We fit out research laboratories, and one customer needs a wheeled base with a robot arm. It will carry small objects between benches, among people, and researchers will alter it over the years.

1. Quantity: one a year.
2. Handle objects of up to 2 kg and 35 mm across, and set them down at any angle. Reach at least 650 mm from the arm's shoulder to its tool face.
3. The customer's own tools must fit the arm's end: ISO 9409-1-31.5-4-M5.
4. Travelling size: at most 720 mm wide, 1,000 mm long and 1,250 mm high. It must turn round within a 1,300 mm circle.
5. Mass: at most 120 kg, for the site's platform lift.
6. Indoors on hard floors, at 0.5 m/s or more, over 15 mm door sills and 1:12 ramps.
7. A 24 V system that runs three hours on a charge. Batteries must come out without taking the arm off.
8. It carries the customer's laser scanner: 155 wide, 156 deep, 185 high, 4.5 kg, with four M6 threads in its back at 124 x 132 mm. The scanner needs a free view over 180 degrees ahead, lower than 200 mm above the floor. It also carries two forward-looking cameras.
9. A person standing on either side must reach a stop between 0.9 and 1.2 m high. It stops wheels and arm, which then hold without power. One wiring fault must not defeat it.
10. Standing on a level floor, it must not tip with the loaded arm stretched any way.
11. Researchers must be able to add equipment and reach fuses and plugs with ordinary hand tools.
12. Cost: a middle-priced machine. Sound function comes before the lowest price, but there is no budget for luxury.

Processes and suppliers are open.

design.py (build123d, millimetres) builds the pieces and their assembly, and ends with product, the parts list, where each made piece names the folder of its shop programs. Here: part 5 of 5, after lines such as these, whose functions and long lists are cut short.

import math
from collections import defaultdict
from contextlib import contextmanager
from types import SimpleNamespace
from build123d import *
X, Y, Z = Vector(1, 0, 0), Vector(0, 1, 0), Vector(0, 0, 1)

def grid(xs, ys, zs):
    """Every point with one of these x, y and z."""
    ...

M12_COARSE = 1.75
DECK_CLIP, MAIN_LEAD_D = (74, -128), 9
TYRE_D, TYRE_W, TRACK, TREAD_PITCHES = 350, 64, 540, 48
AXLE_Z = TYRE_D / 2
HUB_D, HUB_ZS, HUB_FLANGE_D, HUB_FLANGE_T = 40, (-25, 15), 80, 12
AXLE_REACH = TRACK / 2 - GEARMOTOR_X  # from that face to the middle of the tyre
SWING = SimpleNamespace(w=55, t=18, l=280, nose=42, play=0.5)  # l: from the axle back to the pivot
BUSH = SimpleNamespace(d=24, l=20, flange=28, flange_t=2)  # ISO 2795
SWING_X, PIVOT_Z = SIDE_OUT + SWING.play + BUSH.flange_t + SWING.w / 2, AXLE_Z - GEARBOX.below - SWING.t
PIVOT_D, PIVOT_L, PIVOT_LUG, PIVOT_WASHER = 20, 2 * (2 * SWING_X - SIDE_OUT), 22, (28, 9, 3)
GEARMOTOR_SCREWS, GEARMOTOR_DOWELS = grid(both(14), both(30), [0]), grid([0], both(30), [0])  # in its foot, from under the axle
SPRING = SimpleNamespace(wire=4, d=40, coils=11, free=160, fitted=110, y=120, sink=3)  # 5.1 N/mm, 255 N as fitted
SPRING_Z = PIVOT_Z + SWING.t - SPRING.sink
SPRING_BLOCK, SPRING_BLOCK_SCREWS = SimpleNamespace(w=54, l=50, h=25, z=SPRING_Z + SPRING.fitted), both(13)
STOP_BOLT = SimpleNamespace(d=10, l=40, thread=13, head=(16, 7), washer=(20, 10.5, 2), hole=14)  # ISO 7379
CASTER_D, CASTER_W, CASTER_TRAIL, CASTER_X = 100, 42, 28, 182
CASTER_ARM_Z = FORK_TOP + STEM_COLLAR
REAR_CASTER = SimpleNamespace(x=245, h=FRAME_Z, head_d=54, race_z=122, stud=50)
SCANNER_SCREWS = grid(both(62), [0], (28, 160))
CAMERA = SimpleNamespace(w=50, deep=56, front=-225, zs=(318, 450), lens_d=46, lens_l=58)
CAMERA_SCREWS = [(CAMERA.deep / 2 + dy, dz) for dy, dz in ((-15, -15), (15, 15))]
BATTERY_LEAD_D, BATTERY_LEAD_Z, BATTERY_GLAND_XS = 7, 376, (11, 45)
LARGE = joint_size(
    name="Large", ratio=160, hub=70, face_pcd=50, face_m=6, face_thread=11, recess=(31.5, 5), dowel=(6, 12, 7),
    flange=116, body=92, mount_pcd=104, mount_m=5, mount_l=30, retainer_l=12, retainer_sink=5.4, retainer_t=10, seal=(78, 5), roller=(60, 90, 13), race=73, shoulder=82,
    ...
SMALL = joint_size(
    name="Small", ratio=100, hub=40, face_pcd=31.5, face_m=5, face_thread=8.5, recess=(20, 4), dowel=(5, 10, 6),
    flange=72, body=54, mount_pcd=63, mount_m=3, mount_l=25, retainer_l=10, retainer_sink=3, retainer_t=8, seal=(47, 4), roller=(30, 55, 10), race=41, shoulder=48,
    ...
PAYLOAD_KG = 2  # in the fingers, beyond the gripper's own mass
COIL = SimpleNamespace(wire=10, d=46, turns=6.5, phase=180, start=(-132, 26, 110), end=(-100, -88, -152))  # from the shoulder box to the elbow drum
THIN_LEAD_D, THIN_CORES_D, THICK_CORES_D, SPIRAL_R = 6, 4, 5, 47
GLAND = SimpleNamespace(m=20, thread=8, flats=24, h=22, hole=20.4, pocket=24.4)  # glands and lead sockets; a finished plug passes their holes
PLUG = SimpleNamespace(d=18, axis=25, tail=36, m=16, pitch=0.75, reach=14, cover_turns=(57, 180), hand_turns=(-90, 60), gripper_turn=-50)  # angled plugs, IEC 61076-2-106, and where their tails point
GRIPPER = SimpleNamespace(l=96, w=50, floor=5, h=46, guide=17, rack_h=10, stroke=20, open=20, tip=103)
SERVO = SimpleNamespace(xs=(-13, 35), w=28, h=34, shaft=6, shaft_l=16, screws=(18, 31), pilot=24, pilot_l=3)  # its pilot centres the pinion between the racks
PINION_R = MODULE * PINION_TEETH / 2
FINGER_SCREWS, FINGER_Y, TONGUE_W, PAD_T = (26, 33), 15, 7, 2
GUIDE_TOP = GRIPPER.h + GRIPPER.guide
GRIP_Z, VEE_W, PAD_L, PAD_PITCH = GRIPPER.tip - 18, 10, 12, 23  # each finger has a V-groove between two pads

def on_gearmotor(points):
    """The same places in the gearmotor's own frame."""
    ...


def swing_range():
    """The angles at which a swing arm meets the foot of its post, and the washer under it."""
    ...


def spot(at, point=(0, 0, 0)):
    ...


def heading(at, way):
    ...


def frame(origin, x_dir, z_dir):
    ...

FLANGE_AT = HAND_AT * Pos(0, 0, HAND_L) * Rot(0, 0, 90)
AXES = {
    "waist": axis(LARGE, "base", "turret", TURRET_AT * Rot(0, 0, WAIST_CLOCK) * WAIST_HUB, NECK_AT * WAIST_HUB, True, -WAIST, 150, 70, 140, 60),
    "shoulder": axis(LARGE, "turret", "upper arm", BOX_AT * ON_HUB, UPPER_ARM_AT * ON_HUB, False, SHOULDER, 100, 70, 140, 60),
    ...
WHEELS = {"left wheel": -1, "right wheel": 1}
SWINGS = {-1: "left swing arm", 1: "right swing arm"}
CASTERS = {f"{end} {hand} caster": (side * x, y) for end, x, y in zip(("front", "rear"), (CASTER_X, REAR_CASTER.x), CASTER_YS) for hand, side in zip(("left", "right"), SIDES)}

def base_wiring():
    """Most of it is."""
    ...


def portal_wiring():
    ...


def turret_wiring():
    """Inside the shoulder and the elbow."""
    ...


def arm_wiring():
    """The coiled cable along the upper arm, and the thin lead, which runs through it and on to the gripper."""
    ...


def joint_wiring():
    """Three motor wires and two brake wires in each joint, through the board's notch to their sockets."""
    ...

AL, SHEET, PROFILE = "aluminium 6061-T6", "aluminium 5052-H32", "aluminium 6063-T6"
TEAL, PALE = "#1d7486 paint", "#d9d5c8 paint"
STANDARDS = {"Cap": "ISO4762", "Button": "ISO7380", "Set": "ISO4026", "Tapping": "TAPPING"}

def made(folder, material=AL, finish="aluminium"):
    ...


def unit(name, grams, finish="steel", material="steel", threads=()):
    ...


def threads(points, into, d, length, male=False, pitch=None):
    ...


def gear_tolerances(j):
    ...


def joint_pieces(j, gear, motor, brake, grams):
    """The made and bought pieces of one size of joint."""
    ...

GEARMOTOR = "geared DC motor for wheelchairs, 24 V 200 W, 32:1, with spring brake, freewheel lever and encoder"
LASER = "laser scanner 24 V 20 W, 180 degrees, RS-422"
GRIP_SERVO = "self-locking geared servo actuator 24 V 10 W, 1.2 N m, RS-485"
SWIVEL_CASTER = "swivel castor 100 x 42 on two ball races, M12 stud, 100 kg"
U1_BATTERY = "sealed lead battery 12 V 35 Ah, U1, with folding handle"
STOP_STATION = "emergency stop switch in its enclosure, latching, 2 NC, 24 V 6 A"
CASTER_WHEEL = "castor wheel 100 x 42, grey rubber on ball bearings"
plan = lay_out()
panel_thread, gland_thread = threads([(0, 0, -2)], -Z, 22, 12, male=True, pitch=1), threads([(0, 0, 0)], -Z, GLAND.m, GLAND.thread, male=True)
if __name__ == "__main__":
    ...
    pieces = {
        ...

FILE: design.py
        "Front cover": made("front_cover", SHEET),
        "Rating plate": made("rating_plate", SHEET),
        "Rear bulkhead": made("rear_bulkhead"),
        "Deck": made("deck"),
        "Battery strap": made("battery_strap", SHEET),
        "Scanner bracket": made("scanner_bracket", SHEET),
        "Hanger": made("hanger"),
        "Left strut": made("left_strut", AL, "#33301f paint"),
        "Right strut": made("right_strut"),
        "Strut lug": made("strut_lug"),
        "Camera plate": made("camera_plate"),
        "Wheel hub": made("wheel_hub", "steel C45", "zinc steel"),
        "Rim half": made("rim_half"),
        "Swing arm": made("swing_arm"),
        "Pivot shaft": made("pivot_shaft", "hardened shaft steel", "steel"),
        "Spring block": made("spring_block"),
        "Stop post": made("stop_post", "aluminium 7075-T6"),
        "Wheel spring": made("wheel_spring", "spring steel", "black paint"),
        "Caster arm": made("caster_arm"),
        "Caster spacer": made("caster_spacer"),
        "Caster sleeve": made("caster_sleeve"),
        "Caster pad": made("caster_pad"),
        "Caster stem": made("caster_stem", "alloy steel 42CrMo4", "zinc steel"),
        "Tail block": made("tail_block"),
        "Caster fork": made("caster_fork", "structural steel S355", "zinc steel"),
        "Pedestal": made("pedestal", AL, "#e8e0c6 paint"),
        "Neck": made("neck"),
        "Waist plate": made("waist_plate", AL, PALE),
        "Column": made("column", AL, TEAL),
        "Name plate": made("name_plate", SHEET),
        "Shoulder floor": made("shoulder_floor", AL, TEAL),
        "Cross rib": made("cross_rib"),
        "Right cheek": made("right_cheek", AL, TEAL),
        "Left cheek": made("left_cheek", AL, TEAL),
        "Left cap": made("left_cap", "PA12", TEAL),
        "Hood": made("hood", SHEET, TEAL),
        "Back cover": made("back_cover", SHEET, TEAL),
        "Display pane": made("display_pane", "acrylic", "#1c1410 clear"),
        "Junction box": made("junction_box", "PA12", "black paint"),
        "Junction lid": made("junction_lid", "PA12", "black paint"),
        "Upper arm": made("upper_arm", AL, PALE),
        "Arm lid": made("arm_lid", SHEET),
        "Shoulder cap": made("shoulder_cap", "PA12", TEAL),
        "Elbow drum": made("elbow_drum", AL, TEAL),
        "Elbow dome": made("elbow_dome", "PA12", TEAL),
        "Forearm": made("forearm", AL, TEAL),
        "Wrist cheek": made("wrist_cheek"),
        "Wrist cover": made("wrist_cover", "PA12", TEAL),
        "Wrist lid": made("wrist_lid", SHEET),
        "Hand cheek": made("hand_cheek"),
        "Hand base": made("hand_base"),
        "Hand tube": made("hand_tube"),
        "Gripper body": made("gripper_body", AL, "black paint"),
        "Rack guide": made("rack_guide"),
        "Guide cover": made("guide_cover", "stainless steel 304", "steel"),
        "Rack": made("rack", "brass C360", "brass"),
        "Pinion": made("pinion", "stainless steel 303", "steel"),
        "Finger": made("finger"),
        "Finger pad": made("finger_pad", "rubber NBR", "black rubber"),
        "Servo board": made("servo_board", "FR4", "green"),
        "Power board": made("power_board", "FR4", "green"),
        "Hub board": made("hub_board", "FR4", "green"),
        "Large bearing plate": made("large_bearing_plate", "stainless steel 304", "steel"),
        "Bearing 6001 inner ring": {"bought": "BEARING 6001"},
        "Bearing 6001 outer ring": {"bought": "BEARING 6001"},
        "Bearing 688 inner ring": {"bought": "BEARING 688"},
        "Bearing 688 outer ring": {"bought": "BEARING 688"},
        "Tyre": unit("foam-filled wheelchair tyre 350 x 64 for an 8 inch rim", 1900, "#8f9184 rubber", "rubber NR"),
        "Gearmotor": unit(GEARMOTOR, 5900, "#4a4c48 paint", "aluminium", threads(on_gearmotor(GEARMOTOR_SCREWS), Y, 8, 16)),
        "Gearmotor shaft": unit(GEARMOTOR, 320, threads=threads([(0, 0, AXLE_REACH + HUB_ZS[1] - 1)], Z, 12, 21, male=True, pitch=M12_COARSE)),
        "Gearmotor brake and encoder": unit(GEARMOTOR, 550, "aluminium"),
        "Freewheel lever": unit(GEARMOTOR, 20, "#c8322a plastic", "PA6"),
        "Key": unit("parallel key DIN 6885 B 5 x 5 x 28", 5.5),
        "Caster wheel": unit(CASTER_WHEEL, 260, "#8f9184 rubber", "rubber NR"),
        "Caster wheel bush": unit(CASTER_WHEEL, 30),
        "Rear caster head": unit(SWIVEL_CASTER, 210, "zinc steel", threads=threads([(0, 0, REAR_CASTER.h)], Z, 12, REAR_CASTER.stud, male=True, pitch=M12_COARSE)),
        "Rear caster fork": unit(SWIVEL_CASTER, 420, "zinc steel"),
        "Rear caster wheel": unit(SWIVEL_CASTER, 260, "#8f9184 rubber", "rubber NR"),
        "Pivot bush": unit(f"oil-filled flanged bush ISO 2795 {PIVOT_D} x {BUSH.d} x {BUSH.l}", 21, "brass", "sintered bronze"),
        "Stop bolt": unit(f"shoulder bolt ISO 7379 {STOP_BOLT.d} x {STOP_BOLT.l}, M8", 40, "blackened steel", threads=threads([(0, 0, -STOP_BOLT.l)], -Z, 8, STOP_BOLT.thread, male=True)),
        "Scanner": unit(LASER, 4100, "#2f8ca3 paint", "aluminium", threads(SCANNER_SCREWS, -Y, 6, 10)),
        "Scanner window": unit(LASER, 360, "black plastic", "PC"),
        "Scanner window bolt": unit(LASER, 0.5),
        "Scanner dirt sensor": unit(LASER, 1, "black plastic", "PC"),
        "Scanner lamp panel": unit(LASER, 30, "black plastic", "PC"),
        "Scanner type plate": unit(LASER, 6, "aluminium", "aluminium"),
        "Camera": unit("C-mount camera 12 V 3 W, FireWire", 210, "aluminium", "aluminium", threads([(-CAMERA.w / 2, y, z) for y, z in CAMERA_SCREWS], X, 4, 8) + threads([(0, 0, 0)], Y, 25.4, 6, pitch=0.794)),
        "Lens": unit("C-mount lens 8 mm", 150, "black plastic", "aluminium", threads([(0, 0, 0)], -Z, 25.4, 4, male=True, pitch=0.794)),
        "Compass": unit("electronic compass with tilt sensor, USB", 60, "#b9bcb4 plastic", "ABS"),
        "Ferrite": unit("clip-on ferrite for 3 mm cable", 15, "dark grey plastic", "PA6"),
        "Battery": unit(U1_BATTERY, 11200, "dark grey plastic", "ABS"),
        "Battery handle": unit(U1_BATTERY, 12, "dark grey plastic", "PP"),
        "Terminal boot": unit("battery terminal boot", 5, "black rubber", "rubber CR"),
        "Terminal fuse": unit("terminal fuse 75 A 58 V in a covered post clamp", 60, "#a8261c plastic", "PA6"),
        "Battery isolator": unit("main isolating switch 48 V 100 A, surface mounted, with covered terminals", 140, "#a8261c plastic", "PA6"),
        "Thick foam strip": unit("self-adhesive soft foam strip 25 x 15, 15 kPa", 8, "black rubber", "foam"),
        "Foam pad": unit("self-adhesive soft foam pad 25 x 25 x 15, 15 kPa", 1.5, "black rubber", "foam"),
        "Foam strip": unit("self-adhesive soft foam strip 25 x 6, 15 kPa", 3, "black rubber", "foam"),
        "Computer": unit("fanless computer 24 V 30 W, with RS-485, RS-422, FireWire, USB, a 24 V input line and WLAN", 1500, "black paint", "aluminium"),
        "Wheel controller": unit("two-channel DC motor controller 24 V 2 x 30 A, with brake outputs, encoder inputs and an enable input that cuts bridges and brakes", 450, "aluminium", "aluminium"),
        "Contactor": unit("DC contactor 24 V 80 A with mirror contact, coil 4 W", 350, "black plastic", "PBT-GF30"),
        "Main fuse": unit("bolt-down fuse 50 A in its holder", 70, "black plastic", "PBT-GF30"),
        "Safety relay": unit("two-channel safety relay 24 V 2 W, with cross-fault detection and monitored reset, 3 NO of 6 A, on its rail", 230, "#d9b21c plastic", "PA6"),
        "Stop box": unit(STOP_STATION, 150, "#d9b21c plastic", "PC"),
        "Stop button": unit(STOP_STATION, 40, "#c8221a plastic", "PA6"),
        "Reset button": unit("push button 22 mm, 1 NO, 24 V 3 A", 35, "blue plastic", "PA6", panel_thread),
        "Brake release button": unit("guarded hold-to-run push button 22 mm, 1 NO, 24 V 3 A", 40, "#d9b21c plastic", "PA6", panel_thread),
        "Key switch": unit("key switch 22 mm, 24 V 10 A", 60, "black plastic", "PA6", panel_thread),
        "Charge socket": unit("three-pole charging socket 22 mm, 24 V 8 A", 40, "steel", "zinc", panel_thread),
        **{f"Cable gland {d}": unit(f"split cable gland M20 x 1.5 for a {d} mm lead", 12, "black plastic", "PA6", gland_thread) for d in (THIN_LEAD_D, BATTERY_LEAD_D, MAIN_LEAD_D, COIL.wire)},
        "Gland nut M20": unit("gland lock nut M20 x 1.5", 6, "steel", "brass", threads([(0, 0, 0)], Z, GLAND.m, 4)),
        "Lead socket": unit("eight-pole panel socket M16, 60 V 5 A, with leads", 18, "steel", "zinc", gland_thread + threads([(0, 0, 5)], Z, PLUG.m, PLUG.reach - 5, male=True, pitch=PLUG.pitch)),
        "Lead plug": unit("eight-pole angled cable plug M16, 60 V 5 A, with cable clamp", 24, "black plastic", "PA6", threads([(0, 0, 5)], Z, PLUG.m, PLUG.reach - 5, pitch=PLUG.pitch)),
        "Panel nut": unit("panel nut M22 x 1", 8, "steel", "brass", threads([(0, 0, 0)], Z, 22, 5, pitch=1)),
        "Bus capacitor": unit("stud-mounted capacitor 4700 uF 100 V", 110, "blue plastic", "aluminium", threads([(0, 0, 0)], -Z, 8, 10, male=True)),
        "Status display": unit("LED display module 24 V 1 W, RS-485", 45, "black plastic", "PC"),
        "Gripper servo": unit(GRIP_SERVO, 85, "black plastic", "aluminium", threads(grid(SERVO.screws, [0], [GRIPPER.h]), -Z, 3, 7)),
        "Gripper servo shaft": unit(GRIP_SERVO, 6),
        "Slot nut": unit("T-slot nut, slot 8, M6", 7, "zinc steel", threads=threads([(0, 0, -0.6)], -Z, 6, 6.4)),
        "End cap": unit("end cap for 30 x 60 profile", 7, "black plastic", "PA6"),
        "Square end cap": unit("end cap for 30 x 30 profile", 4, "black plastic", "PA6"),
        "Bar bracket": unit("die-cast corner bracket 28 x 28 for slot 8", 20, "aluminium", "aluminium"),
        "Bulkhead grommet": unit("open cable grommet for a 26 mm hole in 10 mm plate", 3, "black rubber", "rubber CR"),
        "Hood grommet": unit("open cable grommet for a 26 mm hole", 2, "black rubber", "rubber CR"),
        "Window grommet": unit("grommet strip for 8 mm plate", 9, "black rubber", "rubber CR"),
        "Cable clip 6": unit("cable clip 6 mm, M5", 3, "steel", "aluminium"),
        "Cable clip 9": unit("cable clip 9 mm, M5", 3, "steel", "aluminium"),
        "Cable tie": {**unit("cable tie 4.8 x 200", 1.2, "black plastic", "PA6"), "flexible": True},
        "Standoff M3x8": unit("hexagon standoff M3 x 8, male and female", 1, "brass", "brass", threads([(0, 0, 0)], -Z, 3, 4, male=True) + threads([(0, 0, 8)], -Z, 3, 6)),
        "Standoff M3x18": unit("hexagon standoff M3 x 18, male and female", 3, "brass", "brass", threads([(0, 0, 0)], -Z, 3, 4, male=True) + threads([(0, 0, 18)], -Z, 3, 6)),
        "Clinch standoff": {"bought": "STANDOFF M3x8"},
        "Threaded insert": {"bought": "INSERT M3x6"},
        **{j.magnet_name: unit("diametrically magnetised disc magnet {} x {}, NdFeB N35SH".format(*j.magnet), grams) for j, grams in ((LARGE, 0.5), (SMALL, 0.2))},
        "Dowel 6x12": {"bought": "ISO2338 6x12"},
        "Diamond pin": unit("hardened diamond locating pin, head 6 x 5, shank 4 x 6", 1.3),
        "Dowel 5x10": {"bought": "ISO2338 5x10"},
        "Dowel 5x16": {"bought": "ISO2338 5x16"},
        "Dowel 4x12": {"bought": "ISO2338 4x12"},
        "Circlip": {**unit("internal circlip DIN 472 28 x 1.2", 1.8, "blackened steel", "spring steel"), "flexible": True},
        "Shaft circlip": {**unit("external circlip DIN 471 12 x 1", 0.5, "blackened steel", "spring steel"), "flexible": True},
        "Lock nut M6": {"bought": "ISO7040 M6"},
        "Lock nut M8": {"bought": "ISO7040 M8"},
        "Lock nut M12": {"bought": "ISO7040 M12"},
        "Washer M8": {"bought": "ISO7089 M8"},
        "Wide washer M8": unit("wide washer ISO 7094 M8", 13, "zinc steel"),
        "Washer M10": {"bought": "ISO7089 M10"},
        "Washer M12": {"bought": "ISO7089 M12"},
        **joint_pieces(LARGE, "strain wave reducer set, size 25, 160:1", "frameless servo motor 60 x 28, 24 V 150 W, 0.63 N m", "spring-applied brake 56 x 16, 24 V 7 W, 1.3 N m", (190, 90, 140, 130, 160, 290, 80, 210, 15, 9, 0.27, 1.1)),
        **joint_pieces(SMALL, "strain wave reducer set, size 14, 100:1", "frameless servo motor 38 x 20, 24 V 50 W, 0.16 N m", "spring-applied brake 36 x 12, 24 V 4 W, 0.25 N m", (40, 18, 32, 48, 72, 75, 27, 60, 5, 4, 0.08, 0.2)),
    }
    for name in plan.places:
        kind, screw, size = name.partition(" screw ")
        if screw:
            pieces[name] = {"bought": f"{STANDARDS[kind]} {size.removeprefix('ST')}"}
    for size in ("M4x10", "M6x50"):  # the bright heads on hood, arm and hangers
        pieces[f"Button screw {size}"]["finish"] = "zinc steel"

    hinge = lambda name, on, moves, at, **more: {"name": name, "type": "hinge", "on": on, "moves": moves, "at": spot(at), "axis": heading(at, Z), **more}
    joints = [hinge(name, "base", name, frame((side * SWING_X, SWING.l, PIVOT_Z), Y, X), range=swing_range()) for side, name in SWINGS.items()]
    joints += [hinge(name, SWINGS[side], name, frame((side * TRACK / 2, 0, AXLE_Z), Y, X)) for name, side in WHEELS.items()]
    for name, (x, y) in CASTERS.items():
        joints += [hinge(name, "base", name, Pos(x, y, CASTER_ARM_Z)), hinge(f"{name} wheel", name, f"{name} wheel", frame((x, y + CASTER_TRAIL, CASTER_D / 2), Y, X))]
    for name, a in AXES.items():
        joints += [hinge(name, a.parent, a.child, a.case_at, range=a.range), hinge(f"{name} rotor", a.case, f"{name} rotor", a.case_at * Pos(0, 0, a.j.stator_z))]
    grip_turn = math.degrees(GRIPPER.stroke / PINION_R)
    joints.append(hinge("grip", "gripper", "pinion", FLANGE_AT * Pos(0, 0, GRIPPER.h), range=[0, grip_turn]))
    joints += [{"name": name, "type": "slide", "on": "gripper", "moves": name, "at": spot(FLANGE_AT, (side * FINGER_SCREWS[0], side * FINGER_Y, GUIDE_TOP - 5)),
                "axis": heading(FLANGE_AT, -X * side), "range": [0, GRIPPER.stroke]} for name, side in (("finger A", 1), ("finger B", -1))]

    product = {
        "name": "Wheeled mobile manipulator",
        "yearly": 1,  # a one-off research machine
        "pieces": pieces,
        "bodies": dict(plan.bodies),
        # Every screw in a joint, the pinion or a caster's stem goes in with thread locker, which is not listed as a join
        "joins": plan.joins,
        "tolerances": gear_tolerances(LARGE),
        # The arm's limits are the controller's, which also keeps it off base and portal, locks the wheels until it is folded, and keeps it folded while they turn. Each joint counts its rotor's turns, and stores count and angle when its logic supply fails:
        # the hub board feeds it for 0.4 s more, and the brake has stopped the rotor within 0.1 s. A joint that wakes at another angle, or with no stored count, is zeroed at its dimples.
        # The springs put 505 N on the drive wheels, and 445 at full drop. The rest of the weight stays on the casters, and holds 212 N m backward about the axle, 127 forward and 106 sideways.
        # The loaded arm asks 108 N m stretched back, 17 forward and 87 to the left. With the wheels at rated torque that is 185 backward against 243 held, and 94 forward against 108.
        "joints": joints,
        "stops": [{"joint": name, "at": end, "between": [f"Finger-{k}", "Guide cover-1"]} for k, name in ((1, "finger A"), (2, "finger B")) for end in (0, GRIPPER.stroke)]
        + [{"joint": name, "at": end, "between": [f"Swing arm-{k}", f"{stop}-{k}"]} for k, name in enumerate(SWINGS.values(), 1) for end, stop in zip(swing_range(), ("Stop post", "Washer M10"))],
        "springs": [{"copy": f"Wheel spring-{k}", "from": [name, [side * SWING_X, SPRING.y, SPRING_Z]], "to": ["base", [side * SWING_X, SPRING.y, SPRING_BLOCK.z]]} for k, (side, name) in enumerate(SWINGS.items(), 1)],
        "couples": [{"follows": f"{name} rotor", "drive": name, "ratio": a.j.ratio * (1 if a.case_on_child else -1), "between": [a.wave, a.cup], "unit": True} for name, a in AXES.items()]
        + [{"follows": name, "drive": "grip", "ratio": GRIPPER.stroke / grip_turn, "between": [f"Rack-{k}", "Pinion-1"]} for k, name in ((1, "finger A"), (2, "finger B"))],
        # Large joints: 0.63 N m x 160 x 0.7 = 70 N m, brake 208 N m. Small joints: 0.16 N m x 100 x 0.65 = 10 N m, brake 25 N m.
        # A large gear is held by the friction of its screws, class 12.9, tightened to 5 N m at the circular spline and 18 at the flexspline; its dowels stop it in an overload.
        # Dowels carry the torque between cheek and shoulder floor: 600 N m, at 300 MPa in shear and without the screws' friction.
        # The small flexsplines' screws are class 12.9, and carry 40 N m by friction.
        # Wheels: 200 W at 100 rpm, which the controller holds to 0.6 m/s. Gripper: 60 N at each rack, about 40 N at the pads, 100 N at peak; it stays shut without power.
        # The pads hold 2 kg within 30 mm of its centre of gravity; a long piece is taken in the V-grooves.
        "drives": [{"joint": name, "by": [f"Gearmotor-{k}", f"Gearmotor shaft-{k}"], "rated": 19, "peak": 39, "speed": 600, "brake": True} for k, name in enumerate(WHEELS, 1)]
        + [{"joint": name, "by": [a.stator, a.rotor], "rated": a.rated, "peak": a.peak, "speed": a.speed, "brake": True} for name, a in AXES.items()]
        + [{"joint": "grip", "by": ["Gripper servo-1", "Gripper servo shaft-1"], "rated": 1.2, "peak": 3, "speed": 180}],
        "tools": [{"on": "Gripper body-1", "at": spot(FLANGE_AT, (0, 0, GRIP_Z)), "payload_kg": PAYLOAD_KG}],
        "carries": [{"on": ["Finger-1", "Finger-2"], "newtons": 10 * PAYLOAD_KG}],
        "rolls": {"along": [0, -1, 0], "wheels": [[name, f"Tyre-{k}"] for k, name in enumerate(WHEELS, 1)]
                  + [[f"{name} wheel", wheel] for name, wheel in zip(CASTERS, ("Caster wheel-1", "Caster wheel-2", "Rear caster wheel-1", "Rear caster wheel-2"))]},
        # 24 V battery rail: two 12 V 35 Ah batteries in series, each with a 75 A fuse on its plus post, then the isolator and the 50 A main fuse.
        # It feeds the contactor and the power board; the charging socket (7.5 A) is used with the key off.
        # 24 V logic rail, behind the key switch, 7.5 A: computer (4 A); scanner, display and the six joints' controllers and encoders (2 A); safety relay and safe rail (3 A).
        # 12 V rail, 2 A, from the power board's converter: the cameras, by the computer's FireWire leads. The compass hangs on the computer's USB.
        # 24 V safe rail, 3 A, behind the safety relay: the arm's brakes and gate drivers. The same contacts feed the contactor's coil and the wheel controller's enable, and the computer reads them.
        # 24 V drive rail, precharged, behind the contactor: the wheel controller (2 x 30 A), and the arm's bridges and gripper servo (20 A).
        # Both stop buttons lie in both channels of the safety relay. Either one drops the safe rail and the contactor: the bridges go dead, all eight brakes close, and the encoders count on.
        # Nothing restarts until the button is released, the contactor's mirror contact has closed and the reset button is pressed.
        # The brake release button, while it is held, feeds the safe rail alone: the joints open their brakes and short their windings, so that the arm can be pushed aside and sinks slowly.
        # Wheels: each motor has its lead to the wheel controller, and each brake and encoder a second one.
        # Arm: one lead with the three supplies and RS-485 to the hub board, with the bus capacitor and the display. From there, fused: waist (8 A), shoulder (8 A),
        # elbow and forearm roll by the coiled cable (8 A), and wrist pitch, flange roll and gripper servo by the thin lead (5 A), which has plugs at wrist, hand and gripper.
        # Each joint's servo board (15 A peak in the windings) drives its motor by three wires and its brake by two, and reads the diametric magnet on its rotor, its current both ways and its three supplies.
        # A large motor's wires are 1.5 mm2 and a small one's 0.5; their MR30 plug bears 15 A, and 30 A at peak. The brake has a two-pole JST PH, and only the bus has Micro-Fit.
        # A lead is drawn as one cable whatever its cores, and ends at each gland; inside a link it goes on thinner, without its sheath
        "cables": base_wiring() + portal_wiring() + turret_wiring() + arm_wiring() + joint_wiring(),
        "order": plan.groups + plan.steps,
        "show": [
            {"move": {"roll": 300}, "seconds": 1},  # with the arm folded
            {"move": {"waist": -30, "shoulder": 60, "elbow": -24, "forearm roll": 60, "wrist pitch": -70}, "seconds": 1},
            {"move": {"waist": 0, "shoulder": 125, "elbow": 5, "forearm roll": 0, "wrist pitch": -20}, "seconds": 1.1},
            {"move": {"shoulder": 115, "elbow": 175, "wrist pitch": 10, "waist": -25, "forearm roll": 45}, "seconds": 2.3},
            {"move": {"flange roll": 90, "grip": 100}, "seconds": 0.6},
            {"move": {"shoulder": 85, "elbow": 160, "waist": 45, "forearm roll": 10, "wrist pitch": 30}, "seconds": 1.2},
        ],
        "spec": {"grams": 95000, "volts": 24, "run_hours": 3, "mates": [["Small output hub-3", f"PCD {SMALL.face_pcd}"]]},
    }
